Households that heat with cordwood want one stove to warm the main rooms on a winter evening and still hold a fire in the morning. They also want less smoke from the chimney than a plain wood stove gives. The product is a freestanding catalytic wood-burning stove with a glazed door. It stands in a living room, where the fire should be visible and the glass should stay clear in normal use.

The owner is no stoker. One hand control should set the fire, and anything else should look after itself. Doors and controls are worked with bare hands. Ash is removed without opening the fire door. Logs get rested on the front of the stove, and people lean on the open door.

The catalyst lights at about 260 °C and can reach 870 °C. The chimney gives about 20 Pa of draught. Some houses take the flue from above, others from behind, and some need combustion air piped from outdoors.

This is an upper-middle-priced heater, bought to last decades. Cost matters, but less than long life and repair with ordinary tools. The maker is an iron foundry with a small machine and sheet-metal shop. It cannot machine large joint faces, and its castings fit each other only to about a millimetre.

| Item | Target or limit |
|---|---|
| Yearly volume | 3,000 |
| Overall width × depth × height | at most 750 × 820 × 820 mm, either flue exit |
| Mass, empty | at most 210 kg |
| Log length, laid flat | 500 mm |
| Heat to the room | up to 10 kW |
| Flue | 152 mm (6 in) pipe, crimped end inside, up or rearward |
| Rear exit, centre height | at most 700 mm |
| Outdoor air | 76 mm (3 in) bore duct |
| Ash capacity | at least 3.5 litres |
| Fire door opening | at least 120° |
| Load on the open door's free edge, or on any ledge in front | 300 N |

## Design

**A box that can grow**

The 500 mm log sets the width and the catalyst sets the height. I want the log to lie across the stove, so that the owner sees its side through the glass. The hard load cases are heat, which moves every plate by a different amount, and the 300 N lean on the open door.

A foundry could pour the firebox as one piece. But if one wall runs 200 K hotter than its neighbours and is held rigid, it sees 110,000 MPa × 11e-6 × 200 = 242 MPa, more than ordinary grey iron bears in tension. So I bolt the box together from separate grey iron plates. This also lets an owner replace one plate. As the foundry can't machine long joints, the plates do not meet along their edges. They bear on ears at the corners and leave 1 mm seams for furnace cement, with 4 × 2 mm cement channels in the base under the walls.

Inside the side plates hang 5 mm burn plates with fibre blanket behind them. They take the direct fire and leave 566 mm between them. With walls and mouldings the stove comes to 666 mm wide.

**Where the catalyst goes**

A round combustor in the flue neck would be the simplest to fit. The neck's 155 mm bore gives it 18,900 mm² of face. A flat one lying across the stove above the fire, 530 × 90 mm, has 47,700 mm², so the smoke passes 2.5 times slower. That matters because I want no bypass damper: it would be a second hand control and a moving part in the hottest smoke. All the smoke must therefore pass the catalyst from the first match, and I choose the flat one. It stands on a fibre mat on the baffle, between vermiculite panels that stop smoke going round it.

The baffle is a hollow box of 1.5 mm stainless sheet. Smoke rounds its front edge and runs back through the combustor. It rests loose on ledges of the side plates. At 582 mm wide it grows 582 × 17.5e-6 × 500 = 5 mm, and it has 3.5 mm free at each end. If it reached the catalyst's 870 °C it would grow 582 × 19e-6 × 850 = 9.4 mm, as the steel expands more per kelvin the hotter it is, so it has to become 3 mm narrower. A key on each ledge keeps it in place fore and aft.

**Two airs, one lever**

Primary air enters a spigot under the rear and runs forward in a duct under the base to two ports behind the door. A flat iron valve slides over them, worked by a lever in front. The ports open to 1,713 mm². At the other stop two slits of about 3 mm remain, so the owner can't smother the fire. Some air goes into the embers. The rest climbs inside the inner front plate and falls from an 8.5 mm slot over the pane, which should keep tar off it.

For 10 kW at 70% efficiency the stove burns about 3.4 kg of wood an hour, which needs at least 17 kg of air. At 20 Pa air moves at √(2 × 20 / 1.2) = 5.8 m/s, so the ports alone pass 0.6 × 5.8 × 0.001713 × 1.2 × 3,600 = 26 kg/h. The duct and the combustor take some of that and secondary air adds to it.

Secondary air burns the gas under the baffle. A second hand lever would break the one-control rule, so a bimetal coil moves its shutter. The coil's probe stands in the smoke behind the combustor. At 0.3° per kelvin it turns 90° over 300 K. The air warms in a riser on the rear plate, crosses a manifold over the firebricks and leaves the baffle through 88 holes of 4 mm.

**Door, glass and the lean**

The door is one arched casting with a 5 mm glass-ceramic pane. The pane lies on rope and laps the frame by 9 mm, so that glass never touches bare iron. The door's own 9.5 mm rope lies 6.5 mm thick in a 4.5 mm groove, leaving a 2 mm gap between the castings.

A 300 N lean 530 mm from the pins puts 300 × 530 / 186 = 855 N on each hinge. The jamb spans 414 mm between corner bolts and sees about 80 N·m. Taken as a plain 38 × 7 mm strip it would reach 258 MPa. I add a rib, 8 mm wide and 10 mm high, behind the hinges from bolt to bolt, and the stretched front face drops to about 70 MPa.

A push can also force the open door back. If the side plate stopped it, 32 mm from the pins, 300 N at the free edge would put some 4,700 N on the hinges. So a post cast on the base, beside the stove, meets the door's bottom rail at 158°, 92 mm from the pins. It takes 300 × 530 / 92 = 1,730 N and leaves 1,430 N to the hinges. As the post sits low, a push high on the door's edge loads the lower hinge with about 2,100 N and the upper with 700 N the other way. The crest of the jamb's rib then sees about 90 MPa, and the post's foot about 45.

The crank handle turns a steel bolt whose finger runs up a ramp and draws the door shut. Its spring sits in the handle's hub, outside the fire. The hand holds a beech knob.

**Flue, top and ash**

Separate collars for up and rear exits would mean two patterns. Instead I slope the seat at 45°: the same collar, turned half round, points backward with its centre 635 mm above the floor.

The top closes the box, so its fasteners must be reached from outside. Four cone-point set screws through the sides enter countersinks that stand 0.5 mm high, and wedge the top down on its rope.

Ash falls through a grate into a sheet-steel pan behind its own roped door. The lip in front of the fire door is screwed to an apron of the plate that closes the air duct. A 300 N load at the lip's edge acts 136 mm ahead of the ash housing's front, which props that plate. Even at the 4 mm left over a cement channel, 470 mm wide, this gives 33 MPa.

**Making it**

At 3,000 a year patterns pay, so plates, doors, legs, collar and air castings are green-sand cast. This asks for draft, walls of about 6 mm, and bosses where threads go. Holes are drilled in jigs. Of the castings, only the air valve and its bed are milled. Sheet parts are laser cut and folded, with no dies of their own. The glass clip is the exception: six a stove is 18,000 a year, and it gets a blanking die. Bolts and pins are turned, headed or bent from bar. I buy the combustor, pane, bricks, vermiculite, fibre, rope, coil and standard fasteners.

Assembly starts on the base with valve and lever. The rear plate follows with its riser and shutter, then bricks, manifold, inner front, sides and front. Duct plate, ash housing, legs, shield and lip go on from below and in front. Then I hang the door, lay in baffle and combustor, fit the thermostat, wedge down the top and bolt on the collar.

**Against the brief**

- Size: met. 666 mm wide, or 715 over the door's stop, and 738 high; 712 deep from lip to collar, or 731 with the rear exit.
- Mass: met by estimate, 185 kg, still to be weighed.
- Logs: met, 566 mm between burn plates, 546 between the side plates' feet and 518 between the rear corner ears. The door opening is 484 mm wide, so a 500 mm log goes in one end first.
- Heat output, overnight burn, smoke and clear glass: to be tested at 20 Pa, also for smoke spilling into the room at refuelling, as nothing bypasses the combustor.
- Flue: met, 155 mm bore, up or rearward; rear centre at 635 mm.
- Outdoor air: missed for secondary air, which still comes from the room. The spigot, 73.5 to 75.9 mm across, takes the duct for primary air only. Before the stove is sold to houses that need their air piped in, the shutter and its inlet need a closed box fed from the same duct, with a way through for the coil's link. The duct under the base ends below the rear plate, so the way from there to the box has to be worked out; the box's leakage and air flow have to be tested.
- Ash: met, 4.4 litres level with the brim, behind its own door.
- Door: met, opens 158°.
- 300 N loads: met by calculation, as ordinary grey iron bears about 200 MPa in tension. Weight bearing down gives 70 MPa in the jamb before the door's own weight, about 95 MPa even with a 20 kg door, and 33 MPa under the lip, or 65 MPa if a load at one end finds only half the width. A push that forces the door back against its stop gives about 90 MPa in the jamb's rib.
- One hand control: met.
- Bare hands: missed at the air lever, which is bare steel; to be tested at the doors. Both door grips are beech, but I expect the iron crank to reach 80 to 90 °C. Before the stove goes on sale, the lever needs an insulating grip too, one that withstands falling embers and is low enough for the fire door to swing over it. The lever lies only 3.3 mm below the door and 10.7 mm above the lip's dish, so the grip's shape, material and fixing have to be worked out.
- Cost: not costed.

The model still lacks the closed box for the secondary air, the insulating grip on the air lever, the narrower baffle and a mat over the combustor.

Some weak spots stay open, so decades of life are not shown. The baffle is thin sheet cooled only by its air, and will need replacing in time; endurance firing has to show how often, and buyers have to be asked whether they accept that. The combustor has no gasket on top, where smoke can slip past: it needs that mat, with room made under the top panel. The corner bolts, front and rear, have their heads inside the stove, where they will be harder to undo after years of fire. They need a heat-proof anti-seize paste, and a trial with ordinary tools on a well-fired stove.

design.py (build123d, millimetres) builds the pieces and their assembly, and ends with product, the parts list, where each made piece names the folder of its shop programs. Its other words: bodies: what moves as one, the first standing still; joins: how the copies of a body hold; joints: a tree, each at 0 in the pose drawn; after: joints that move first; holds_by: the pair that keeps a setting, or hand, or load; stops: copies that meet at the end of a range; loops: pins that close a linkage; order: each copy with the way it comes from, and how far; show: about six seconds of the product at work; comes_out: pulls right out; slack: loose by nature, but captive; along: threaded on before the wire is fixed; flexes: a piece that bends as the hinge; in_place: wound, tied or threaded where it sits; yearly: how many are made in a year; spec: the ratings, loads, sizes and flows of such a product. Part 1 of 3:

FILE: design.py
"""Catalytic wood-burning stove of bolted grey iron plates.

The origin lies on the floor under the middle of the side plates; the plates share it, the small pieces have their own."""
from functools import cache
from math import asin, cos, degrees, radians, sin, sqrt, tan

from build123d import *


# Levels
LEG_H, DUCT_Z, DECK, SHELF_Z, BAFFLE_Z, WALL_TOP, HEIGHT = 212, 218, 240, 508, 585, 700, 737
WEB, DRAFT, CAST_R, CEMENT = 6, 1.5, 2, 1  # cast wall, its draft and inside radius, and the seam left for furnace cement
ROPE_W, ROPE_T, DOOR_GAP = 9, 6.5, 2  # 9.5 mm rope as it lies, squeezed by a third
GROOVE = ROPE_T - DOOR_GAP
CHANNEL_W, CHANNEL_H = 4, 2  # keeps a bead of furnace cement where two castings bear on each other

# Walls
WALL_X, WALL_Y, INNER_X, INNER_Y, SEAM_X = 303, 178, 296, 171, 280
SIDE_BOW, FRONT_BOW, BASE_BOW = 9, 20, 10
TIE_X, TIE_ZS, EAR_Y, EAR_T = 270, (256, 670), 160, 8  # corner bolts
FOOT_X, FOOT_Y, FOOT_H = 284, 60, 22  # bolts from below into the sides
LEDGE_X, LEDGE_Y, RIB_X = 278, 128, 294.5
KEY_W, KEY_H = 6, 12  # a key on each ledge locates the baffle
PIN_Y, PIN_Z, CONE_D, CONE_LEAD, CONE_TIP = 106, 685, 13, 0.5, 1.5  # four cone-point set screws draw the top down
MONITOR_Y, MONITOR_Z = 50, 622  # plugged M6 port for the combustor's thermometer; both sides are one casting
BURN_X, BURN_T, BURN_HALF, BURN_TOP, BURN_BOLT_Z, BURN_GAP = 288, 5, 122, 496, 470, 3
PANEL_HALF, FRIEZE_ZS, PANEL_ZS = 151, (587, 657), (265, 573)

# Top and bottom plates: the mouldings are runs of (inset, z)
RIM_X, TOP_FRONT, TOP_BACK, BASE_FRONT, BASE_BACK, TOP_RIM_Z = 324, 195, 205, 198, 200, 694
TOP_MOULDING = ([(0, TOP_RIM_Z), (0.5, 701)], [(3.5, 701), (6, 706), (12, 710)],
                [(13, 710), (22, 716), (28, 725)], [(28.5, 725), (30.5, 731), (36, 735)], [(41, 735), (43, HEIGHT)])
BASE_MOULDING = ([(0, LEG_H), (0, DUCT_Z)], [(3, DUCT_Z), (4.5, 222), (8, 225)], [(9, 225), (13, 229), (15, 235)], [(16, 235), (18, DECK)])
OVAL_A, OVAL_B, OVAL_Y, COVER_Z, OVAL_RIM_Z, TAB_Y = 194, 108, -6, 728, 714, 84
OVAL_SEAT_Z = COVER_Z - ROPE_T
LIP_HALF, LIP_SEAM, LIP_ROOT, LIP_FRONT, LIP_BOW, LIP_R, DISH_Z = 245, 260, -188, -324, 32, 72, 225
LIP_BOLTS, SUNK_D = [(-222, -215), (222, -215)], 13.44  # M6 countersunk heads, as the ash door swings under them
APRON = [(185, -262), (235, -225), (235, LIP_ROOT)]  # the inner bottom reaches this far under the lip
LEG_X, LEG_Y, LEG_BOLT, WING, LUG_T = 316, 190, 34, 101, 8

# Door, its arch and its tracery
DOOR_HALF, DOOR_Z, SPRING_Z, RISE, HAUNCH_R = 260, 243, 518, 141, 100
DOOR_BACK, DOOR_FACE, DOOR_RIM, GLASS_SEAT = -180, -213, -232, -203
OPENING_IN, SILL_Z, WINDOW_IN, WINDOW_Z, MULLION_X, FORK_Z, BAR = 18, 275, 58, 320, 130, 438, 16
POINT_R, BRANCH_R, BAR_BEVEL = 170, 75, 4.5
PANE_T, PANE_LAP, TAPE_T, CLIP_T = 5, 9, 2, 2
PANE_BACK = GLASS_SEAT + ROPE_T + PANE_T
CLIP_Y = PANE_BACK + TAPE_T
CLIP_OUTLINE, CLIP_R, CLIP_HOLE = [(-25, -19), (25, -19), (25, -10), (7, 8), (-7, 8), (-25, -10)], 3, 6.6
CLIPS = [(0, 622, 0), (-223, 490, 90), (0, 299, 180), (223, 490, 270)]  # x, z, turn
HINGE_X, HINGE_Y, HINGE_ZS, LUG_R, DOOR_LUG_H, PLATE_LUG_H, DOOR_SWING = 270, -197, (283, 469), 8, 18, 14, 158
STOP_X, STOP_Y, STOP_D, STOP_TOP, STOP_ARM_H = 366, -195.9, 22, 258, 14  # the door's bottom rail meets this post at DOOR_SWING
STOP_ARM = [(304, -185), (381.5, -220), (381.5, -184), (304, -131)]
PIN_D, PIN_PLAY, PIN_L, PIN_HEAD = 8, 0.2, 38, 3
JAMB_RIB_XS, JAMB_RIB_H = (264, 272), 10  # behind the hinges, from one corner bolt to the other

# Latch and handle
LATCH_X, LATCH_Z, BOSS_Y, HANDLE_Y, LATCH_TURN = -228, 397, -218, -238, 90
FINGER_Y, FINGER_D, FINGER_L = -156, 8, 40
CRANK_X, CRANK_Z, CRANK_R, KNOB_SEAT, KNOB_L, KNOB_D = -43, -75, 36, 8, 36, 45
GRIP_HOLE = (6.5, 12, 6)  # screw hole, counterbore and its depth in knob and grip
SPINDLE_D, SPINDLE_L, SPINDLE_HEAD, HEAD_L, HEAD_Y, SPINDLE_FLOAT = 9.9, 69, 16, 32, -180, 1.5
DOG_D, DOG_L, DOG_TIP, DOG_Z = 5.5, 4, 2, 4  # the set screw's dog point, its distance from the spindle's axis and its place in the hub
CATCH_X, CATCH_T, CATCH_W, CATCH_HOLE = -255, 3, 18, 5.5
CATCH_Y, CATCH_ZS = FINGER_Y - FINGER_D / 2 - CATCH_T, (LATCH_Z - FINGER_D / 2 - 4.25, 372)  # the upper screw's head stops the finger
CATCH_PROFILE = [(362, 1.5), (403, 1.5), (425, -5)]  # the finger runs up this ramp
SPRING_WIRE, SPRING_D, SPRING_COILS, SPRING_L, SPRING_FREE = 2, 16, 3, 14, 20

# Primary air
AIRWASH_Y, AIRWASH_TOP, AIRWASH_X, AIRWASH_FLANGE = -137, 699, 298.2, 14
LINTEL_Z, LINTEL_HALF, AIRWASH_SLOT = BAFFLE_Z - 10, 202, 8.5
BED_HALF, PIVOT_Y, LEVER_T, LEVER_IN, LEVER_OUT, LEVER_HEAD, LEVER_HUB, LEVER_SWING = 18, -156, 4, 43, 104, 16, 56, 16
BED_Z = DECK - LEVER_T - 0.3
VALVE_L, VALVE_W, VALVE_Y, PORT_XS, PORT_L, PORT_W, NOTCH_W, NOTCH_L, NOTCH_R = 140, 44, -102, (-27, 46), 27, 32, 16.6, 23, 5
VALVE_THROW, VALVE_CORNER, VALVE_STOCK = LEVER_IN * sin(radians(LEVER_SWING)), 8, 1.5
SHOULDER_D, SHOULDER_L, PIVOT_THREAD, PIVOT_HEAD, PIVOT_FLATS = 7.9, LEVER_T + 0.75, 9, 5, 13
HOOD_HALF, HOOD_BACK, HOOD_Z, HOOD_BOLT_X = 90, -70, 270, 96
GRATE_L, GRATE_W, GRATE_Y, GRATE_T, INLET_Y, INLET_D, INLET_H = 300, 176, 30, 8, 228, 73.5, 45
DUCT = [(246, LIP_ROOT), (246, 170), (80, 235), (80, 280)]

# Rear plate, secondary air and combustor
BAY_Y, BAY_HALF, BAY_BACK_HALF, POST_X, POST_Y = 275, 236, 222, 160, 253
RISER_Y, RISER_HALF, RISER_TOP, RISER_BOLTS = 237, 74, 473, [(-54, 372), (54, 372)]
BRICK_Y, BRICK_T, BRICK_H, BRICK_W, NARROW_W = 202, 32, 229, 114, 86
COIL_X, COIL_Z, COIL_R, COIL_W, COIL_T, COIL_TURN, PROBE_L = -175, 603, 18, 8, 1.2, 90, 220
SHUTTER_Z, SHUTTER_ARM, SHUTTER_BAR, SHUTTER_W, SHUTTER_T, VENT_Z, VENT_D, VENT_H = 300, 95, 20, 44, 2.5, 279, 40, 5
LINK_D, LINK_R, LINK_JOG, LINK_TOE, LINK_EYE = 1.5, 2.25, 2.5, 7, 2
LINK_X, LINK_RISE = COIL_X - COIL_R * cos(radians(COIL_TURN / 2)), COIL_R * sin(radians(COIL_TURN / 2))
SHUTTER_TILT = degrees(asin(LINK_RISE / SHUTTER_ARM))
SHUTTER_X, SHUTTER_Y = LINK_X + SHUTTER_ARM * cos(radians(SHUTTER_TILT)), BAY_Y + VENT_H + SHUTTER_T
COIL_Y, PROBE_SCREW_Y = SHUTTER_Y + 2 * LINK_JOG, BAY_Y - 8
GUARD_T, GUARD_ZS, GUARD_HOLE, GUARD_BOLTS = 1, (555, 628), 7, [(-36.5, 570), (36.5, 570)]
GUARD_PROFILE = [(-44, 0), (-27, 0), (-27, 27), (27, 27), (27, 0), (44, 0)]
BAFFLE_HALF, BAFFLE_FRONT, BAFFLE_BACK, BAFFLE_T, BAFFLE_CHEEK = 291, -93, 140, 1.5, -72  # 3.5 short of each rib, as it grows by 5 when hot
STEPS, STEP_Y, STEP_PITCH, JET_D, JET_PITCH, JETS, FEED_Y, FEED_L, FEED_W = 4, 80, 47, 4, 25, 22, 113, 124, 30
STEP_RISE = (BAFFLE_Z - SHELF_Z - 2 * BAFFLE_T) / STEPS
STEP_PROFILE = [(BAFFLE_BACK - BAFFLE_T, 0),
                *[(STEP_Y - k * STEP_PITCH - up * STEP_RISE, (k + up) * STEP_RISE) for k in range(STEPS) for up in (0, 1)],
                (BAFFLE_FRONT, STEPS * STEP_RISE)]
MAT_T, CAT_L, CAT_H, CAT_W, CAT_SLOT, CHEEK_X, CHEEK_T, CHEEK_BACK = 3, 530, 90, 50, 52, BAFFLE_HALF, 32, 80
CAT_Z = BAFFLE_Z + MAT_T

# Flue collar: turned half round on its 45 degree seat, it gives a rear exit 635 above the floor
SEAT_Y, SEAT_Z, FLUE_Y, FLUE_Z, FLUE_BORE, FLUE_D, NECK_Z, FLUE_BOLT_X = 267, 598, 304, 738, 155, 168, 698, 102
FLANGE_L, FLANGE_W, FLANGE_T, THROAT_L, THROAT_W, SEAT_GASKET = 226, 206, 9, 156, 146, 4
SEAT = Plane((0, SEAT_Y, SEAT_Z), x_dir=(1, 0, 0), z_dir=(0, 1, 1))

# Ash housing, door and pan
ASH_HALF, ASH_FOOT_HALF, ASH_Z, ASH_TOP, ASH_MOUTH = 190, 175, 110, 208, 14
ASH_FRONT, ASH_BACK, ASH_FACE, ASH_BOSS_Y, ASH_FLOOR = -188, 125, -213, -216, 124
ASH_BOLTS = [(x, y) for x in (-204, 204) for y in (-65, 65)]
ASH_PIN_X, ASH_PIN_Y, ASH_PIN_D, ASH_PIN_L, ASH_SWING = 201, -208, 6, 78, 184
ASH_LUG_H, ASH_HINGE_ZS, ASH_LUG_ZS, ASH_SCREW_Z = 10, (130, 193), (140, 182), 166.5
LEAF_SCREW_ZS = (ASH_SCREW_Z - 18, ASH_SCREW_Z + 18)  # countersunk, so that the leaf has no play to droop in
STEM_X, STEM_Z, STEM_Y, STEM_D, STEM_RUN, STEM_R, STEM_BEND, STEM_END = -140, 182, -165, 10, 67, 20, 50, 18
STEM_FLATS, STEM_FLAT_L, STEM_PIN, STEM_PIN_D, STEM_TAP, GRIP_L, GRIP_D = 8, 20, 54.5, 3, 12, 56, 26
TONGUE_T, TONGUE_W, TONGUE_TURN, RAMP_H, RAMP_XS, NUT_T = 3, 12, 75, 5, (-17, 1, 12), 5
PAN_HALF, PAN_FRONT, PAN_BACK, PAN_H, PAN_T, PAN_GRIP, PAN_LIP, PAN_HOOK, PAN_SEAM = 152, -140, 111, 60, 1.5, 60, 25, 14, 0.3
BAIL_D, BAIL_R, BAIL_L, BAIL_END, BAIL_Y, BAIL_Z = 4, 6, 138, 8, (PAN_FRONT + PAN_BACK) / 2, 52
SHIELD_Z, SHIELD_T, SHIELD_YS, SHIELD_HOLE, SHIELD_BOLTS = 97, 1, (-177, 130), 7, [(-140, -27), (140, -27)]
SHIELD_PROFILE = [(-245, 183), (-213, 183), (-198, SHIELD_Z - SHIELD_T / 2), (198, SHIELD_Z - SHIELD_T / 2), (213, 183), (245, 183)]

UP, DOWN, FORE, AFT, LEFT, RIGHT = (0, 0, 1), (0, 0, -1), (0, -1, 0), (0, 1, 0), (-1, 0, 0), (1, 0, 0)
BOTH, CUT = (-1, 1), Mode.SUBTRACT
STAND, HANG = (Align.CENTER, Align.CENTER, Align.MIN), (Align.CENTER, Align.CENTER, Align.MAX)
PITCH = {5: 0.8, 6: 1, 8: 1.25}


# ---- Planes, outlines and features that the pieces share

def level(z):
    return Plane.XY.offset(z)


def front(y):
    return Plane.XZ.offset(-y)


def flank(x):
    return Plane.YZ.offset(x)


def way(at, along):
    return Plane(at, z_dir=along).location


def mirrored(half):
    """A closed outline from the points of its right half."""
    return [*half, *[(-x, y) for x, y in reversed(half)]]


def plan(half, fore, aft, bow):
    """The stove from above: bowed in front and at the sides, straight behind."""
    with BuildSketch() as outline:
        with BuildLine():
            ThreePointArc((-half, -fore), (0, -fore - bow), (half, -fore))
            ThreePointArc((half, -fore), (half + SIDE_BOW, (aft - fore) / 2), (half, aft))
            Line((half, aft), (-half, aft))
            ThreePointArc((-half, aft), (-half - SIDE_BOW, (aft - fore) / 2), (-half, -fore))
        make_face()
    return outline.face()


def wall_plan(inset):
    return plan(WALL_X - inset, WALL_Y - inset, WALL_Y - inset, FRONT_BOW)


def firebox_plan():
    with BuildSketch() as outline:
        with BuildLine():
            ThreePointArc((INNER_X, -INNER_Y), (WALL_X + 1, 0), (INNER_X, INNER_Y))
            Polyline((INNER_X, INNER_Y), (0, INNER_Y), (0, -INNER_Y), (INNER_X, -INNER_Y))
        make_face()
    return outline.face()


def wall_foot(inset):
    """Where the four walls stand on the deck."""
    x, y = WALL_X - inset, WALL_Y - inset
    with BuildSketch() as outline:
        with BuildLine():
            Polyline((x, y), (BAY_HALF - 1 - inset, y), (BAY_BACK_HALF - inset, BAY_Y - inset), (0, BAY_Y - inset), (0, -y), (x, -y))
            ThreePointArc((x, -y), (x + SIDE_BOW, 0), (x, y))
        make_face()
        mirror(about=Plane.YZ)
    return outline.face()


def top_plan(inset):
    return plan(RIM_X - inset, TOP_FRONT - inset, TOP_BACK - inset, FRONT_BOW)


def base_plan(inset):
    return plan(RIM_X - inset, BASE_FRONT - inset, BASE_BACK - inset, BASE_BOW)


def lip_plan(inset):
    half, nose, root = LIP_HALF - inset, LIP_FRONT + inset, LIP_ROOT - CEMENT - inset / 20
    with BuildSketch() as outline:
        with BuildLine():
            ThreePointArc((-half, nose + LIP_BOW), (0, nose), (half, nose + LIP_BOW))
            Polyline((half, nose + LIP_BOW), (half, root), (-half, root), (-half, nose + LIP_BOW))
        make_face()
        fillet(outline.vertices().group_by(Axis.Y)[0], LIP_R - inset)
    return outline.face()


def oval(grow):
    with BuildSketch() as outline:
        with Locations((0, OVAL_Y)):
            Ellipse(OVAL_A + grow, OVAL_B + grow)
    return outline.face()


def arch(inset, foot=None):
    """The door's three-centred arch, drawn in by inset."""
    half, small, span = DOOR_HALF - inset, HAUNCH_R - inset, DOOR_HALF - HAUNCH_R
    drop = (span ** 2 - (RISE - HAUNCH_R) ** 2) / (2 * (RISE - HAUNCH_R))
    joint = Vector(span, SPRING_Z) + Vector(span, drop).normalized() * small
    foot = DOOR_Z + inset if foot is None else foot
    with BuildSketch() as outline:
        with BuildLine():
            Polyline((-half, SPRING_Z), (-half, foot), (half, foot), (half, SPRING_Z))
            RadiusArc((half, SPRING_Z), joint, -small)
            ThreePointArc(joint, (0, SPRING_Z + RISE - inset), (-joint.X, joint.Y))
            RadiusArc((-joint.X, joint.Y), (-half, SPRING_Z), -small)
        make_face()
        fillet(outline.vertices().group_by(Axis.Y)[0], 4)
    return outline.face()


def window(grow):
    return arch(WINDOW_IN - grow, WINDOW_Z - grow)


def ash_outline(inset):
    with BuildSketch() as outline:
        Polygon(*mirrored([(ASH_FOOT_HALF - inset, ASH_Z + inset), (ASH_HALF - inset, ASH_TOP - inset)]), align=None)
        fillet(outline.vertices().group_by(Axis.Y)[0], 20 - inset)
        fillet(outline.vertices().group_by(Axis.Y)[-1], max(8 - inset, 3))
    return outline.face()


def rectangle(us, vs, radius=0):
    with BuildSketch() as outline:
        with Locations((sum(us) / 2, sum(vs) / 2)):
            Rectangle(abs(us[1] - us[0]), abs(vs[1] - vs[0]))
        if radius:
            fillet(outline.vertices(), radius)
    return outline.face()


def ring(outer, inner):
    return Face(outer.outer_wire(), [inner.outer_wire()])


def strip(profile, thickness):
    """The section of a folded sheet from its middle line; the inner radius is one thickness."""
    with BuildSketch() as section:
        with BuildLine():
            FilletPolyline(*profile, radius=1.5 * thickness)
        trace(line_width=thickness)
    return section.sketch


def bent_wire(path, d):
    with BuildPart() as wire:
        with BuildSketch(way(path @ 0, path % 0)):
            Circle(d / 2)
        sweep(path=path)
    return wire.part


def block(xs, ys, zs, mode=Mode.ADD):
    extrude(level(min(zs)) * rectangle(xs, ys), abs(zs[1] - zs[0]), mode=mode)


def rib(plane, us, vs, height, mode=Mode.ADD):
    extrude(plane * rectangle(us, vs, 2.5), height, taper=DRAFT, mode=mode)


def bosses(plane, places, d, height):
    """Round bosses, d across at the top, drafted and blended into the wall."""
    root = d / 2 + abs(height) * tan(radians(DRAFT))
    with BuildPart() as boss:
        with BuildSketch(Plane.XZ) as section:
            Polygon((0, -1), (root + 3.5, -1), (root + 3.5, 0), (root, 0), (d / 2, abs(height)), (0, abs(height)), align=None)
            fillet(section.vertices().sort_by_distance((root, 0))[0], 2.5)
        revolve(axis=Axis.Z)
    add([plane * Pos(place) * Rot(180 * (height < 0), 0, 0) * boss.part for place in places])


def blend(casting, plane):
    """Rounds the inside corners that lie in this plane."""
    fillet([e for e in casting.edges() if all(abs(plane.to_local_coords(e @ t).Z) < 0.001 for t in (0, 0.4, 1)) and e.is_interior], CAST_R)


def moulding(outline, runs):
    for run in runs:
        loft([level(z) * outline(inset) for inset, z in run])


def relief(outline, height, bevel, mode):
    """A raised or sunk field on a bowed wall, its face standing height off the wall's own."""
    with BuildPart() as field:
        extrude(outline, 50)
        extrude(level(DECK) * wall_plan(-height), WALL_TOP - DECK, mode=Mode.INTERSECT if mode == Mode.ADD else CUT)
        chamfer(field.faces().filter_by(lambda f: f.geom_type == GeomType.CYLINDER and abs(f.normal_at().dot(outline.normal_at())) > 0.9).edges(), bevel)
    add(field.part, mode=mode)


def knuckle(pin, root, z, height, parting):
    """A hinge lug from root to the pin, drafted from its parting."""
    reach = Vector(root) - Vector(pin)
    with BuildPart() as lug:
        with BuildSketch(Plane((*pin, z), x_dir=reach, z_dir=UP)):
            Circle(LUG_R)
            Polygon((0, -LUG_R), (reach.length, -LUG_R - 0.6), (reach.length, LUG_R + 0.6), (0, LUG_R), align=None)
        extrude(amount=height)
        extrude(front(parting) * rectangle((pin[0] - 50, pin[0] + 50), (z, z + height)), 40, both=True, taper=1.2, mode=Mode.INTERSECT)
    add(lug.part)


def drilled(at, along, d, depth, **more):
    return dict(at=tuple(at), along=tuple(along), d=d, depth=depth, **more)


def tapped(at, along, size, depth):
    return drilled(at, along, round(size - PITCH[size] + 0.01, 1), depth + 2 * PITCH[size], tap=size, tap_depth=depth)


def pin_holes(x, y, zs, height, d):
    """Through a pair of hinge lugs, in one jig: the lower from below, the upper from above."""
    return [drilled((x, y, zs[0]), UP, d, height + 2), drilled((x, y, zs[1] + height), DOWN, d, height + 2)]


def drill(holes):
    for hole in holes:
        with Locations(way(hole["at"], hole["along"])):
            Cylinder(hole.get("ream", hole["d"]) / 2, hole["depth"], align=STAND, mode=CUT)
            if "tap" in hole:
                Cylinder(hole["tap"] / 2, hole["tap_depth"], align=STAND, mode=CUT)
            if "countersink" in hole:
                Cone(hole["countersink"] / 2, 0, hole["countersink"] / 2, align=STAND, mode=CUT)
            with Locations((0, 0, hole["depth"])):
                Cone(hole["d"] / 2, 0, 0.3 * hole["d"], align=STAND, mode=CUT)


# ---- Base

LEG_BOLTS = [(sx * (LEG_X - LEG_BOLT), sy * (LEG_Y - LEG_BOLT)) for sx in BOTH for sy in BOTH]
WALL_BOLTS = [(sx * FOOT_X, sy * FOOT_Y) for sx in BOTH for sy in BOTH] + [(s * POST_X, POST_Y) for s in BOTH]
HOOD_BOLTS = [(s * HOOD_BOLT_X, VALVE_Y) for s in BOTH]
DUCT_BOLTS = [*ASH_BOLTS, (0, 160)]
BOTTOM_HOLES = [*[tapped((*p, LEG_H), UP, 8, 15) for p in LEG_BOLTS], *[tapped((*p, DUCT_Z), UP, 8, 14) for p in DUCT_BOLTS],
                *[drilled((*p, DECK), DOWN, 9, 8) for p in WALL_BOLTS], *[tapped((*p, DECK), DOWN, 6, 13) for p in HOOD_BOLTS],
                tapped((0, PIVOT_Y, DECK), DOWN, 6, DECK - BED_Z + PIVOT_THREAD + 2)]


def grate_outline(grow):
    return rectangle((-GRATE_L / 2 - grow, GRATE_L / 2 + grow), (GRATE_Y - GRATE_W / 2 - grow, GRATE_Y + GRATE_W / 2 + grow), 14 + grow)


def housing_rim(inset):
    half = ASH_HALF - ASH_MOUTH + 10 - inset
    return rectangle((-half, half), (ASH_FRONT + inset, ASH_BACK - inset))

def valve_bed():
    """The pocket in which valve and lever run; its ends are the valve's stops, and the lever's hub shuts it under the front plate."""
    half, side = VALVE_L / 2 + VALVE_THROW, VALVE_W / 2 + 0.2
    with BuildSketch() as bed:
        add(rectangle((-half, half), (VALVE_Y - side, VALVE_Y + side), 6.5))
        add(rectangle((-BED_HALF, BED_HALF), (LIP_ROOT - 10, VALVE_Y)))
        with Locations((0, PIVOT_Y)):
            Circle(LEVER_HUB / 2 + 0.5)
    return bed.face()

def make_bottom_plate(holes=BOTTOM_HOLES, milled=True):
    under = level(DECK - WEB)
    with BuildPart() as plate:
        moulding(base_plan, BASE_MOULDING)
        extrude(level(LEG_H) * rectangle((-BAY_HALF - 8, BAY_HALF + 8), (INNER_Y, BAY_Y + 14), 10), DECK - LEG_H, taper=4)
        with BuildSketch(level(LEG_H)) as arm:  # carries the open door's stop, clear of the side plate as it slides in
            Polygon(*STOP_ARM, align=None)
            fillet(arm.vertices().group_by(Axis.X)[-1], 14)
        extrude(amount=STOP_ARM_H)
        bosses(level(LEG_H + STOP_ARM_H), [(STOP_X, STOP_Y)], STOP_D, STOP_TOP - LEG_H - STOP_ARM_H)
        loft([level(LEG_H) * base_plan(9), under * base_plan(24)], mode=CUT)
        extrude(level(LEG_H) * rectangle((-BAY_HALF - 1, BAY_HALF + 1), (INNER_Y - 20, BAY_Y + 7), 5), DECK - WEB - LEG_H, taper=4, mode=CUT)
        # the air duct runs round the ash well to the valve's ports
        with BuildSketch(under):
            Polygon(*mirrored(DUCT), align=None)
            offset(amount=-WEB, kind=Kind.INTERSECTION, mode=CUT)
            add(grate_outline(8))
        extrude(amount=DUCT_Z - DECK + WEB)
        block((-DUCT[0][0], DUCT[0][0]), (LIP_ROOT, LIP_ROOT + WEB), (DUCT_Z, DECK))
        block((-LIP_SEAM - CEMENT, LIP_SEAM + CEMENT), (LIP_FRONT, LIP_ROOT), (LEG_H, DECK), CUT)
        rib(under, (-HOOD_HALF, HOOD_HALF), (LIP_ROOT + 2, HOOD_BACK), BED_Z - DECK)
        bosses(under, LEG_BOLTS, 30, LEG_H - DECK + WEB)
        bosses(under, DUCT_BOLTS + HOOD_BOLTS + [(0, PIVOT_Y)], 18, DUCT_Z - DECK + WEB)
        extrude(level(DECK) * grate_outline(1.5), -GRATE_T, taper=3, mode=CUT)
        extrude(level(DECK) * grate_outline(-9), DUCT_Z - DECK, taper=DRAFT, mode=CUT)
        rib(level(DECK), (-200, 200), (BRICK_Y - 10, BRICK_Y - 2), WEB)  # keeps the bricks' feet
        with BuildSketch(level(DECK)):
            with Locations([(x - VALVE_THROW, VALVE_Y) for x in PORT_XS]):
                RectangleRounded(PORT_L, PORT_W, 3)
        extrude(amount=-12, mode=CUT)
        with BuildSketch(level(DECK)):  # cement channels under the walls and round the ash well
            add(ring(wall_foot(1.5), wall_foot(1.5 + CHANNEL_W)))
            with Locations((0, PIVOT_Y)):
                Circle(LEVER_HUB / 2 + WEB, mode=CUT)
        extrude(amount=-CHANNEL_H, mode=CUT)
        extrude(level(DUCT_Z) * ring(grate_outline(CHANNEL_W / 2), grate_outline(-CHANNEL_W / 2)), CHANNEL_H, mode=CUT)
        if milled:
            extrude(level(BED_Z) * valve_bed(), DECK - BED_Z, mode=CUT)
        drill(holes)
    return plate.part


INNER_BOTTOM_HOLES = [*[drilled((*p, LEG_H), UP, 9, 8) for p in DUCT_BOLTS], *[drilled((*p, LEG_H), UP, 6.6, 8, countersink=SUNK_D) for p in LIP_BOLTS],
                      drilled((ASH_PIN_X, ASH_PIN_Y, LEG_H), UP, 12, 8)]  # with the lip off, the ash door's pin lifts out through the last


def make_inner_bottom(holes=INNER_BOTTOM_HOLES):
    """Closes the air duct from below and carries the ash lip; a 3 in (76.2 mm bore) outside air duct clamps over its spigot"""
    with BuildPart() as plate:
        with BuildSketch(level(LEG_H)):
            Polygon(*mirrored(APRON + DUCT), align=None)
            add(grate_outline(-9), mode=CUT)
        extrude(amount=WEB)
        extrude(level(LEG_H) * ring(housing_rim(1), housing_rim(1 + CHANNEL_W)), CHANNEL_H, mode=CUT)
        bosses(level(LEG_H), [(0, INLET_Y)], INLET_D, -INLET_H)
        with BuildSketch(level(LEG_H - INLET_H)):
            with Locations((0, INLET_Y)):
                Circle(INLET_D / 2 - 5)
        extrude(amount=INLET_H + WEB, taper=DRAFT, mode=CUT)
        drill(holes)
    return plate.part


LIP_HOLES = [tapped((*p, DUCT_Z), UP, 6, 12) for p in LIP_BOLTS]


def lip_hollow():
    """Under the rim, as far back as the screws"""
    with BuildPart() as hollow:
        loft([level(DUCT_Z) * lip_plan(11), level(DECK - 7) * lip_plan(23)])
        loft([level(DUCT_Z) * lip_plan(46), level(DECK - 7) * lip_plan(28)], mode=CUT)
        split(bisect_by=Plane((0, APRON[1][1], DUCT_Z), z_dir=(0, -10, -1)))
    return hollow.part


def make_ash_lip(holes=LIP_HOLES):
    with BuildPart() as lip:
        moulding(base_plan, BASE_MOULDING)  # at both ends its moulding returns along the base's
        extrude(level(DUCT_Z) * rectangle((-LIP_SEAM, LIP_SEAM), (LIP_FRONT, LIP_ROOT - CEMENT - 0.2)), DECK - DUCT_Z, both=True, taper=3, mode=Mode.INTERSECT)
        moulding(lip_plan, BASE_MOULDING)
        extrude(level(LEG_H) * Pos(0, 2) * lip_plan(WEB + 2), WEB, mode=CUT)
        add(lip_hollow(), mode=CUT)
        with BuildSketch(level(DECK)) as dish:
            add(lip_plan(29))
            split(bisect_by=Plane.XZ.offset(7 - LIP_ROOT))
            fillet(dish.vertices().group_by(Axis.Y)[-1], 22)
        extrude(amount=DISH_Z - DECK, taper=50, mode=CUT)
        extrude(level(DECK) * rectangle((-BED_HALF - 10, BED_HALF + 10), (LIP_ROOT - 30, LIP_ROOT + 5)), BED_Z - DECK - 2, taper=10, mode=CUT)
        with BuildSketch(level(DECK)):  # ticks of the air scale
            with Locations((0, LIP_FRONT + 24)), GridLocations(15, 0, 5, 1):
                SlotOverall(8, 3, rotation=90)
        extrude(amount=-1, mode=CUT)
        drill(holes)
    return lip.part


LEG_HOLES = [drilled((LEG_BOLT, LEG_BOLT, LEG_H), DOWN, 9, 10)]


def leg_wedge(inset, reach):
    """The leg's corner, filled out to reach along both wings: it sweeps out at the foot."""
    with BuildSketch() as side:
        with BuildLine():
            ThreePointArc((inset - 12, 0), (inset - 3, 22), (inset, 48))
            Polyline((inset, 48), (inset, LEG_H), (reach, LEG_H), (reach, 0), (inset - 12, 0))
        make_face()
    with BuildPart() as wedge:
        extrude(Plane.XZ * side.sketch, 2 * reach, both=True)
        extrude(Plane.YZ * side.sketch, 2 * reach, both=True, mode=Mode.INTERSECT)
        fillet([e for e in wedge.edges() if abs(e.center().X - e.center().Y) < 0.1 and e.center().X < reach / 2], 7 - inset / 2)
    return wedge.part


def make_leg(holes=LEG_HOLES):
    with BuildSketch() as wing:
        with BuildLine():
            Polyline((WING, LEG_H), (-20, LEG_H), (-20, 0), (22, 0), (28, 45), (39, 156))
            ThreePointArc((39, 156), (49, 174), (67, 182))
            ThreePointArc((67, 182), (74, 190), (85, 194))
            ThreePointArc((85, 194), (96, 201), (WING, LEG_H))
        make_face()
    with BuildPart() as leg:
        for inset, border in ((0, 5), (1.5, 0)):  # a sunk border runs round each wing
            with BuildPart():
                add(leg_wedge(inset, WING + 10))
                for plane in (Plane.XZ, Plane.YZ):
                    extrude(plane * Pos(-border, 0.8 * border) * wing.sketch, 150, both=True, mode=Mode.INTERSECT)
        add(leg_wedge(7, WING + 20), mode=CUT)
        with BuildSketch(level(LEG_H)):  # the flange that takes the bolt
            Polygon((3, 3), (85, 3), (3, 85), align=None)
        extrude(amount=-LUG_T)
        blend(leg, level(LEG_H - LUG_T))
        for spans in (((60, WING), (-5, 40)), ((-5, 40), (60, WING))):  # only cap and flange bear on the base
            block(*spans, (LEG_H - 2, LEG_H), CUT)
        with BuildSketch():  # sole
            Polygon((-5, -5), (19, -5), (-5, 19), align=None)
        extrude(amount=WEB)
        with BuildSketch(level(LEG_H)):  # cap
            add(rectangle((-7.5, 15), (-7.5, 15), 2.5))
        extrude(amount=-5)
        drill(holes)
    return leg.part


def make_grate():
    """Lies in the ash well's rebate"""
    with BuildPart() as grate:
        extrude(level(DECK) * grate_outline(0), -GRATE_T, taper=3)
        with BuildSketch(level(DECK)):
            with Locations((0, GRATE_Y)), GridLocations(22, 78, 12, 2):
                SlotOverall(66, 10, rotation=90)
        extrude(amount=-GRATE_T, taper=-5, mode=CUT)
    return grate.part


# ---- Primary air control

def make_air_valve(milled=True):
    """Lever right slides it left and lays its windows on the ports; at the other stop two 3 mm slits stay open for the least burn"""
    with BuildPart() as valve:
        with BuildSketch(level(-VALVE_STOCK)) as outline:
            Rectangle(VALVE_L, VALVE_W + 2 * VALVE_STOCK)
            chamfer(outline.vertices(), VALVE_CORNER)  # clear of the bed's round corners, so that only the ends meet the stops
            with Locations([(x, 0) for x in PORT_XS]):
                RectangleRounded(PORT_L, PORT_W, 3, mode=CUT)
        extrude(amount=WEB + VALVE_STOCK)
        if milled:
            block((-VALVE_L, VALVE_L), (-VALVE_W / 2, VALVE_W / 2), (0, WEB), Mode.INTERSECT)
            extrude(rectangle((-NOTCH_W / 2, NOTCH_W / 2), (-VALVE_W, NOTCH_L - VALVE_W / 2), NOTCH_R), WEB, mode=CUT)
    return valve.part


def make_air_lever():
    with BuildPart() as lever:
        with BuildSketch() as outline:
            Polygon(*mirrored([(5, -LEVER_OUT), (6, 0), (3.5, LEVER_IN)]), align=None)
            Circle(LEVER_HUB / 2)
            with Locations((0, LEVER_IN)):
                Circle(LEVER_HEAD / 2)
            with Locations((0, -LEVER_OUT)):
                Circle(10)
            fillet([v for v in outline.vertices() if 1 < abs(v.X) < 7], 2)
            Circle(4.2, mode=CUT)
        extrude(amount=LEVER_T)
    return lever.part


@cache
def make_lever_bolt():
    """Its shoulder squeezes the curved washer (form A, 0.5 thick) from 1.7 to 0.75, which brakes the lever; a second carries the shutter"""
    with BuildPart() as bolt:
        Cylinder(3, PIVOT_THREAD, align=HANG)
        chamfer(bolt.edges().sort_by(Axis.Z)[0], 0.7)
        with Locations((0, 0, -1)):
            Cylinder(3, 2, mode=CUT)
            Cylinder(2.3, 2)
        Cylinder(SHOULDER_D / 2, SHOULDER_L, align=STAND)
        with BuildSketch(level(SHOULDER_L)):
            RegularPolygon(PIVOT_FLATS / 2, 6, major_radius=False)
        extrude(amount=PIVOT_HEAD)
    return bolt.part


HOOD_HOLES = [*[drilled((*p, HOOD_Z), DOWN, 6.6, 32) for p in HOOD_BOLTS], *[drilled((x, HOOD_BACK, DECK + 14), FORE, 8, 9) for x in (-40, 0, 40)]]


def make_inspection_cover(holes=HOOD_HOLES):
    """Roofs the valve, keeps it down and lets some air into the embers"""
    roof, drop, fore = level(HOOD_Z - WEB), DECK - HOOD_Z + WEB, AIRWASH_Y + WEB + CEMENT
    with BuildPart() as cover:
        extrude(roof * rectangle((-HOOD_BOLT_X - 14, HOOD_BOLT_X + 14), (fore, HOOD_BACK), 4), WEB, taper=5)
        rib(roof, (-HOOD_HALF, HOOD_HALF), (HOOD_BACK - 7, HOOD_BACK), drop)
        for s in BOTH:
            rib(roof, (s * (HOOD_HALF - 6.5), s * (HOOD_HALF + 0.5)), (fore, HOOD_BACK - 1), drop)
            rib(roof, (s * (HOOD_HALF - 4), s * (HOOD_BOLT_X + 9)), (VALVE_Y - 9, VALVE_Y + 9), drop)
        bosses(roof, [(0, VALVE_Y + 8)], 10, BED_Z + WEB + 1.3 - HOOD_Z + WEB)
        drill(holes)
    return cover.part


# ---- Walls

SIDE_HOLES = [*[tapped((FOOT_X, s * FOOT_Y, DECK), UP, 8, 16) for s in BOTH],
              *[drilled((TIE_X, s * EAR_Y, z), (0, -s, 0), 6.6, 9) for s in BOTH for z in TIE_ZS],
              *[tapped((WALL_X + 7, s * PIN_Y, PIN_Z), LEFT, 6, 19) for s in BOTH], tapped((BURN_X, 0, BURN_BOLT_Z), RIGHT, 6, 13),
              tapped((WALL_X + 7, MONITOR_Y, MONITOR_Z), LEFT, 6, 19)]


def make_side_plate(holes=SIDE_HOLES):
    def panel(inset, zs, x):
        return flank(x) * rectangle((inset - PANEL_HALF, PANEL_HALF - inset), (zs[0] + inset, zs[1] - inset))

    with BuildPart() as side:
        with BuildSketch(level(DECK)) as section:
            add(wall_plan(0))
            add(rectangle((SEAM_X + CEMENT, RIM_X), (-WALL_Y, WALL_Y)), mode=Mode.INTERSECT)
            fillet(section.vertices().group_by(Axis.X)[-1], 4)
            chamfer(section.vertices().group_by(Axis.X)[0], 2.5)
            add(firebox_plan(), mode=CUT)
        extrude(amount=WALL_TOP - DECK)
        relief(panel(0, (PANEL_ZS[0], FRIEZE_ZS[1]), INNER_X), -3, 2, CUT)
        relief(panel(-1, (PANEL_ZS[1] + 1, FRIEZE_ZS[0] - 1), WALL_X - 3), -0.3, 1.5, Mode.ADD)
        relief(panel(5, FRIEZE_ZS, WALL_X - 3), 0, 1.5, Mode.ADD)
        relief(panel(11, FRIEZE_ZS, INNER_X), -3, 2, CUT)
        relief(panel(9, PANEL_ZS, WALL_X - 3), 5, 4, Mode.ADD)
        relief(panel(20, PANEL_ZS, INNER_X), -1, 4, CUT)
        relief(panel(31, (PANEL_ZS[0] + 9, PANEL_ZS[1]), WALL_X), 3, 3, Mode.ADD)
        # laps, ears and feet for the seams, the baffle's ledge and the rib that seals beside the combustor
        for s in BOTH:
            block((SEAM_X - 5, INNER_X + 1), (s * INNER_Y, s * (INNER_Y - WEB)), (TIE_ZS[0] + 20, TIE_ZS[1] - 20))
            block((SEAM_X - 5, SEAM_X + CEMENT), (s * INNER_Y, s * (INNER_Y - CEMENT)), (DECK, WALL_TOP), CUT)  # only the ears bear
            for z in TIE_ZS:
                extrude(front(s * (EAR_Y - EAR_T / 2)) * rectangle((TIE_X - 11, WALL_X), (z - 12, z + 12), 3), EAR_T / 2, both=True)
            extrude(level(DECK) * rectangle((FOOT_X - 11, WALL_X + 4), (s * FOOT_Y - 11, s * FOOT_Y + 11), 4), FOOT_H)
            bosses(flank(WALL_X), [(s * PIN_Y, PIN_Z)], 16, RIB_X - WALL_X)
        block((LEDGE_X, WALL_X + 2), (-LEDGE_Y, LEDGE_Y), (SHELF_Z - WEB, SHELF_Z))
        for x, top in ((RIB_X, WALL_TOP), (LEDGE_X + 4, SHELF_Z + KEY_H)):
            block((x, WALL_X + 2), (-KEY_W / 2, KEY_W / 2), (SHELF_Z, top))
        bosses(flank(WALL_X + 1), [(MONITOR_Y, MONITOR_Z)], 14, RIB_X - WALL_X - 1)
        bosses(flank(WALL_X + 1), [(0, BURN_BOLT_Z)], 16, BURN_X - WALL_X - 1)
        drill(holes)
    return side.part


BURN_HOLES = [drilled((BURN_X, 0, BURN_BOLT_Z), LEFT, 6.6, 8)]


def burn_outline(inset):
    return rectangle((inset - BURN_HALF, BURN_HALF - inset), (DECK + FOOT_H + BURN_GAP + inset, BURN_TOP - inset), 10 - inset)


def make_burn_plate(holes=BURN_HOLES):
    """Shields the side plate from the fire. It hangs on its bolt, clear of the side plate's feet, so that it can grow"""
    with BuildPart() as plate:
        extrude(flank(BURN_X) * burn_outline(0), -BURN_T)
        extrude(flank(BURN_X) * ring(burn_outline(0), burn_outline(WEB)), WEB)
        blend(plate, flank(BURN_X))
        drill(holes)
    return plate.part


TIES = [(s * TIE_X, z) for s in BOTH for z in TIE_ZS]
FRONT_HOLES = [*[tapped((x, -EAR_Y, z), FORE, 6, 11) for x, z in TIES], *[tapped((CATCH_X, CATCH_Y, z), FORE, 5, 9) for z in CATCH_ZS],
               *pin_holes(HINGE_X, HINGE_Y, [z - PLATE_LUG_H for z in HINGE_ZS], PLATE_LUG_H, PIN_D)]


def front_hollow():
    """Over the arch the back follows the bowed face"""
    with BuildPart() as hollow:
        with BuildSketch(front(-INNER_Y)) as outline:
            add(rectangle((5 - DOOR_HALF, DOOR_HALF - 5), (SPRING_Z, AIRWASH_TOP - 8)))
            add(arch(-11), mode=CUT)
            fillet(outline.vertices().filter_by(lambda v: abs(v.X) > DOOR_HALF - 6), 5)
        extrude(amount=FRONT_BOW, taper=3)
        extrude(level(DECK) * wall_plan(9), WALL_TOP - DECK, mode=Mode.INTERSECT)
    return hollow.part


def make_front_plate(holes=FRONT_HOLES):
    back = front(-INNER_Y)
    with BuildSketch() as spandrels:
        add(rectangle((10 - SEAM_X, SEAM_X - 10), (SPRING_Z + 10, SPRING_Z + RISE + 12)))
        add(arch(-14), mode=CUT)
        fillet(spandrels.vertices().filter_by(lambda v: abs(v.X) < 100 or v.Y < 570 or v.Y > 670), 2.5)
    with BuildPart() as plate:
        extrude(back * rectangle((-SEAM_X, SEAM_X), (DECK, WALL_TOP)), 40, taper=1)
        extrude(level(DECK) * wall_plan(0), WALL_TOP - DECK, mode=Mode.INTERSECT)
        for spandrel in spandrels.faces():
            relief(back * spandrel, -3, 2, CUT)
        relief(back * rectangle((10 - SEAM_X, SEAM_X - 10), (682, 690)), 3, 2.5, Mode.ADD)
        extrude(front(-WALL_Y) * arch(-3, DECK - 10), 30, taper=-5, mode=CUT)  # the door's flat seat
        extrude(back * arch(OPENING_IN, SILL_Z), 10, taper=-3, mode=CUT)
        add(front_hollow(), mode=CUT)
        for z in HINGE_ZS:
            knuckle((HINGE_X, HINGE_Y), (HINGE_X, -WALL_Y), z - PLATE_LUG_H, PLATE_LUG_H, -WALL_Y)
        bosses(back, [(x - x / abs(x), z) for x, z in TIES], 14, EAR_Y - INNER_Y)
        rib(back, (CATCH_X - 9, CATCH_X + 9), (CATCH_ZS[1] - 9, LATCH_Z + 4), -CATCH_Y - INNER_Y)
        rib(back, JAMB_RIB_XS, TIE_ZS, -JAMB_RIB_H)  # carries the open door
        drill(holes)
    return plate.part


INNER_FRONT_HOLES = [drilled((x, AIRWASH_Y + WEB, z), FORE, 8, 23) for x, z in TIES]  # wide, as it grows 1.3 more than the front plate


def make_inner_front(holes=INNER_FRONT_HOLES):
    """Leads the air from the valve up both jambs to a slot between its lintel and the pane, from which it falls over the glass.
    The lintel hangs lower than the baffle's lip, and keeps the smoke in when the door is open"""
    web, depth, flange = front(AIRWASH_Y), INNER_Y + AIRWASH_Y, AIRWASH_Y - AIRWASH_FLANGE

    def opening(grow):
        with BuildSketch() as outline:
            add(arch(OPENING_IN - grow, SILL_Z - grow))
            add(rectangle((-DOOR_HALF, DOOR_HALF), (DECK, LINTEL_Z + grow)), mode=Mode.INTERSECT)
            add(rectangle((CATCH_X - 12 - grow, 0), (LATCH_Z - 44 - grow, LATCH_Z + 39 + grow), 4 + grow))
        return outline.face()

    with BuildPart() as wash:
        with BuildSketch(level(DECK)):  # a flange follows each side plate at a cement seam's distance
            Polygon(*mirrored([(AIRWASH_X - 7, AIRWASH_Y), (AIRWASH_X - 6.5, flange), (AIRWASH_X - 1.4, flange), (AIRWASH_X, AIRWASH_Y + WEB)]), align=None)
        extrude(amount=AIRWASH_TOP - DECK)
        loft([web * opening(7), front(-INNER_Y) * opening(6)])
        loft([front(AIRWASH_Y + WEB) * opening(0), front(-INNER_Y) * opening(1)], mode=CUT)
        extrude(front(-INNER_Y) * rectangle((-LINTEL_HALF, LINTEL_HALF), (LINTEL_Z + 1, LINTEL_Z + 6)), -INNER_Y - PANE_BACK - AIRWASH_SLOT, taper=DRAFT)
        rib(web, (-INNER_X, INNER_X), (AIRWASH_TOP - 7, AIRWASH_TOP), depth)
        bosses(web, TIES, 17, EAR_Y - EAR_T + AIRWASH_Y)
        extrude(web * rectangle((8 - HOOD_HALF, HOOD_HALF - 8), (DECK - 10, HOOD_Z - WEB), 4), -WEB, mode=CUT)
        drill(holes)
    return wash.part

def rear_bay(inset):
    """The bay for bricks and riser, with the snout that carries the collar"""
    def section(y, half, foot):
        return front(y) * rectangle((inset - half, half - inset), (foot, SEAT_Y + SEAT_Z - y - inset * sqrt(2)))

    with BuildPart() as bay:
        loft([section(INNER_Y, BAY_HALF, DECK), section(BAY_Y - inset, BAY_BACK_HALF, DECK)])
        loft([section(BAY_Y - inset, 128, SHELF_Z - 5 + inset), section(345 - 2 * inset, 118, SHELF_Z + 7 + inset)])
    return bay.part


FLUE_BOLTS = [(s * FLUE_BOLT_X, 0) for s in BOTH]

REAR_HOLES = [*[tapped((x, EAR_Y, z), AFT, 6, 11) for x, z in TIES], *[tapped((s * POST_X, POST_Y, DECK), UP, 8, 16) for s in BOTH],
              *[tapped((s * POST_X, POST_Y, SHELF_Z - WEB), DOWN, 6, 13) for s in BOTH],
              *[tapped(SEAT.from_local_coords(p), -SEAT.z_dir, 6, 18) for p in FLUE_BOLTS],
              *[drilled((x, BAY_Y, z), FORE, 6.6, 8) for x, z in RISER_BOLTS], *[tapped((COIL_X + x, BAY_Y, z), FORE, 6, 16) for x, z in GUARD_BOLTS],
              drilled((COIL_X, BAY_Y, COIL_Z), FORE, 6.2, 34), tapped((COIL_X, PROBE_SCREW_Y, COIL_Z + 12), DOWN, 6, 12),
              tapped((SHUTTER_X, BAY_Y + VENT_H, SHUTTER_Z), FORE, 6, 13)]
SHUTTER_STOPS = [Pos(SHUTTER_X, SHUTTER_Z) * Rot(0, 0, s * SHUTTER_TILT) * Pos(SHUTTER_ARM / 2, s * (SHUTTER_BAR / 2 + 4)) for s in BOTH]


def make_rear_plate(holes=REAR_HOLES):
    """Carries the collar's seat, the thermostat's boss, and the secondary air inlet with the shutter's pivot and stops"""
    with BuildPart() as plate:
        extrude(front(INNER_Y) * rectangle((-SEAM_X, SEAM_X), (DECK, WALL_TOP)), INNER_Y - WALL_Y)
        add(rear_bay(0))
        add(rear_bay(WEB), mode=CUT)
        extrude(SEAT * rectangle((-THROAT_L / 2, THROAT_L / 2), (-THROAT_W / 2, THROAT_W / 2), 15), -WEB, mode=CUT)
        bosses(SEAT.offset(-WEB), FLUE_BOLTS, 16, -8)
        bosses(front(INNER_Y), [(x - x / abs(x), z) for x, z in TIES], 14, INNER_Y - EAR_Y)
        for s in BOTH:  # posts back the bricks and take the bolts of base and manifold
            block((s * POST_X - 3, s * POST_X + 3), (RISER_Y, BAY_Y - 1), (DECK, SHELF_Z - WEB))
            for z in (DECK, SHELF_Z - WEB - FOOT_H):
                extrude(level(z) * rectangle((s * POST_X - 11, s * POST_X + 11), (POST_Y - 11, BAY_Y - 1), 4), FOOT_H)
        with BuildSketch(front(BAY_Y - 30)):
            with Locations((COIL_X, COIL_Z)):
                Circle(12)
        extrude(amount=-30, taper=DRAFT)
        bosses(front(BAY_Y - WEB), [(COIL_X + x, z) for x, z in GUARD_BOLTS], 14, 8)
        bosses(front(BAY_Y), [(SHUTTER_X, SHUTTER_Z)], 18, -VENT_H)
        bosses(front(BAY_Y), [(0, VENT_Z)], VENT_D + 2 * WEB, 0.3 - VENT_H)
        with BuildSketch(front(BAY_Y - WEB)):
            with Locations((0, VENT_Z)):
                Circle(VENT_D / 2)
        extrude(amount=-WEB - VENT_H, taper=-DRAFT, mode=CUT)
        with BuildSketch(front(BAY_Y)):
            with Locations(SHUTTER_STOPS):
                Circle(4 + VENT_H * tan(radians(DRAFT)))
        extrude(amount=BAY_Y - SHUTTER_Y - 1, taper=DRAFT)
        drill(holes)
    return plate.part


# ---- Secondary air

RISER_HOLES = [tapped((x, BAY_Y - WEB, z), FORE, 6, 13) for x, z in RISER_BOLTS]


def make_air_riser(holes=RISER_HOLES):
    """With the rear plate it forms the duct in which secondary air warms"""
    web, depth, zs = front(RISER_Y + WEB), RISER_Y + 2 * WEB - BAY_Y, (DECK, RISER_TOP - CEMENT)
    with BuildPart() as riser:
        extrude(web * rectangle((-RISER_HALF, RISER_HALF), zs), WEB)
        for s in BOTH:
            rib(web, (s * (RISER_HALF - 7), s * RISER_HALF), zs, depth)
        bosses(web, RISER_BOLTS, 16, depth)
        drill(holes)
    return riser.part


MANIFOLD_HOLES = [drilled((s * POST_X, POST_Y, SHELF_Z), DOWN, 6.6, 8) for s in BOTH]


def manifold_duct():
    """From the riser's mouth forward over the bricks and up into the baffle."""
    half, fore, aft = FEED_L / 2, FEED_Y - FEED_W / 2, BAY_Y - 2 * WEB - 2
    with BuildPart() as duct:
        with BuildSketch(Plane.YZ) as section:
            Polygon((fore, SHELF_Z), (fore, RISER_TOP + WEB), (RISER_Y + WEB, RISER_TOP + WEB), (RISER_Y + WEB, RISER_TOP), (aft, RISER_TOP),
                    (aft, SHELF_Z - WEB), (fore + FEED_W, SHELF_Z - WEB), (fore + FEED_W, SHELF_Z), align=None)
            fillet(section.vertices().filter_by(lambda v: RISER_TOP < v.Y < SHELF_Z), 3)
        extrude(amount=half, both=True)
    return duct.part


def make_manifold(holes=MANIFOLD_HOLES):
    """Closes the bay behind the baffle and keeps the bricks' heads"""
    under, fore, aft = level(SHELF_Z - WEB), FEED_Y - FEED_W / 2 - 7, BAY_Y - WEB - CEMENT
    with BuildPart() as manifold:
        with BuildSketch(under):
            Polygon(*mirrored([(LEDGE_X - 1, fore), (LEDGE_X - 1, LEDGE_Y + 1), (INNER_X - 1, LEDGE_Y + 1), (INNER_X - 1, INNER_Y - 7), (SEAM_X - 6, INNER_Y - 7),
                               (SEAM_X - 6, INNER_Y - 1), (BAY_HALF - 7, INNER_Y - 1), (BAY_BACK_HALF - 7, aft)]), align=None)
        extrude(amount=WEB)
        rib(under, (-FEED_L / 2 - 8, FEED_L / 2 + 8), (fore, aft), RISER_TOP - SHELF_Z + WEB)
        rib(under, (-210, 210), (BRICK_Y - 10, BRICK_Y - 2), -45)
        add(manifold_duct(), mode=CUT)
        drill(holes)
    return manifold.part


def make_shutter():
    """A beam on a shoulder bolt: cold, its blade covers nine tenths of the inlet; as the coil warms, the link lowers its tail"""
    with BuildPart() as shutter:
        with BuildSketch():
            SlotCenterToCenter(2 * SHUTTER_ARM, SHUTTER_BAR)
            with Locations((SHUTTER_ARM, 0)):
                RectangleRounded(SHUTTER_W + 10, SHUTTER_W, 6)
            Circle(4.1, mode=CUT)
            with Locations((-SHUTTER_ARM, 0)):
                Circle(SHUTTER_T / 2, mode=CUT)
        extrude(amount=SHUTTER_T)
    return shutter.part


LINK_L, LINK_CRANKS = COIL_Z - SHUTTER_Z, (SHUTTER_T + 2 * LINK_JOG, COIL_W + 2 * LINK_JOG)


def link_path(hooked=True):
    """The upper end goes through the coil's eye straight, and is then turned up with pliers."""
    end = [(LINK_CRANKS[1], LINK_L), (LINK_CRANKS[1], LINK_L + LINK_TOE)] if hooked else [(LINK_CRANKS[1] + LINK_TOE - LINK_R * (2 - radians(90)), LINK_L)]
    with BuildLine(Plane.YZ) as path:
        FilletPolyline((-LINK_CRANKS[0], -LINK_TOE), (-LINK_CRANKS[0], 0), (0, 0), (0, LINK_L), *end, radius=LINK_R)
    return path.wire()


def make_shutter_link():
    """Its cranked ends hook through the shutter and the coil's eye; at the open stop it bows, and so spares an overheated coil"""
    return bent_wire(link_path(), LINK_D)


def make_coil_guard():
    """Stands over the coil"""
    with BuildPart() as guard:
        with BuildSketch(Plane.XZ):
            add(strip(GUARD_PROFILE, GUARD_T))
        extrude(amount=GUARD_ZS[1] - GUARD_ZS[0])
        with Locations([(x, GUARD_ZS[0] - z, GUARD_T) for x, z in GUARD_BOLTS]):
            Hole(GUARD_HOLE / 2)
    return guard.part


BAFFLE_ACROSS = [(s * (BAFFLE_HALF - BAFFLE_T / 2), z) for s, z in ((-1, SHELF_Z - BAFFLE_Z), (-1, -BAFFLE_T / 2), (1, -BAFFLE_T / 2), (1, SHELF_Z - BAFFLE_Z))]
BAFFLE_ALONG = [(BAFFLE_FRONT, -BAFFLE_T / 2), (BAFFLE_BACK - BAFFLE_T / 2, -BAFFLE_T / 2), (BAFFLE_BACK - BAFFLE_T / 2, SHELF_Z - BAFFLE_Z)]
STEPS_HALF, NOTCH = BAFFLE_HALF - BAFFLE_T - 0.2, (KEY_W + 3, KEY_H + 2)


def make_baffle_top():
    """Roofs the hollow baffle and bears the combustor; its cheeks stand on the ledges, notched over the keys"""
    with BuildPart() as top:
        extrude(front(BAFFLE_CHEEK) * strip(BAFFLE_ACROSS, BAFFLE_T), BAFFLE_BACK - BAFFLE_CHEEK - 2 * BAFFLE_T, dir=AFT)
        extrude(Plane.YZ * strip(BAFFLE_ALONG, BAFFLE_T), BAFFLE_HALF - 2 * BAFFLE_T, both=True)
        for s in BOTH:
            block((s * LEDGE_X, s * BAFFLE_HALF), (-NOTCH[0] / 2, NOTCH[0] / 2), (SHELF_Z - BAFFLE_Z, SHELF_Z - BAFFLE_Z + NOTCH[1]), CUT)
    return top.part


def feed_port():
    return rectangle((-FEED_L / 2, FEED_L / 2), (FEED_Y - FEED_W / 2, FEED_Y + FEED_W / 2), 3)


def make_baffle_steps():
    """Secondary air leaves by a row of jets in each step"""
    with BuildPart() as steps:
        extrude(Plane.YZ * strip(STEP_PROFILE, BAFFLE_T), STEPS_HALF, both=True)
        for k in range(STEPS):
            with Locations(Plane((0, STEP_Y - k * STEP_PITCH - STEP_RISE / 2, (k + 0.5) * STEP_RISE), x_dir=RIGHT, z_dir=(0, 1, 1))):
                with GridLocations(JET_PITCH, 0, JETS, 1):
                    Cylinder(JET_D / 2, 2 * BAFFLE_T, mode=CUT)
        extrude(feed_port(), BAFFLE_T, both=True, mode=CUT)
    return steps.part


# ---- Top and flue

# The countersinks stand higher than the screws, whose cones find them over a new rope and wedge the top down
TOP_HOLES = [drilled((sx * (RIB_X - 1), sy * PIN_Y, PIN_Z + CONE_LEAD), (-sx, 0, 0), 4, 7, countersink=CONE_D) for sx in BOTH for sy in BOTH]
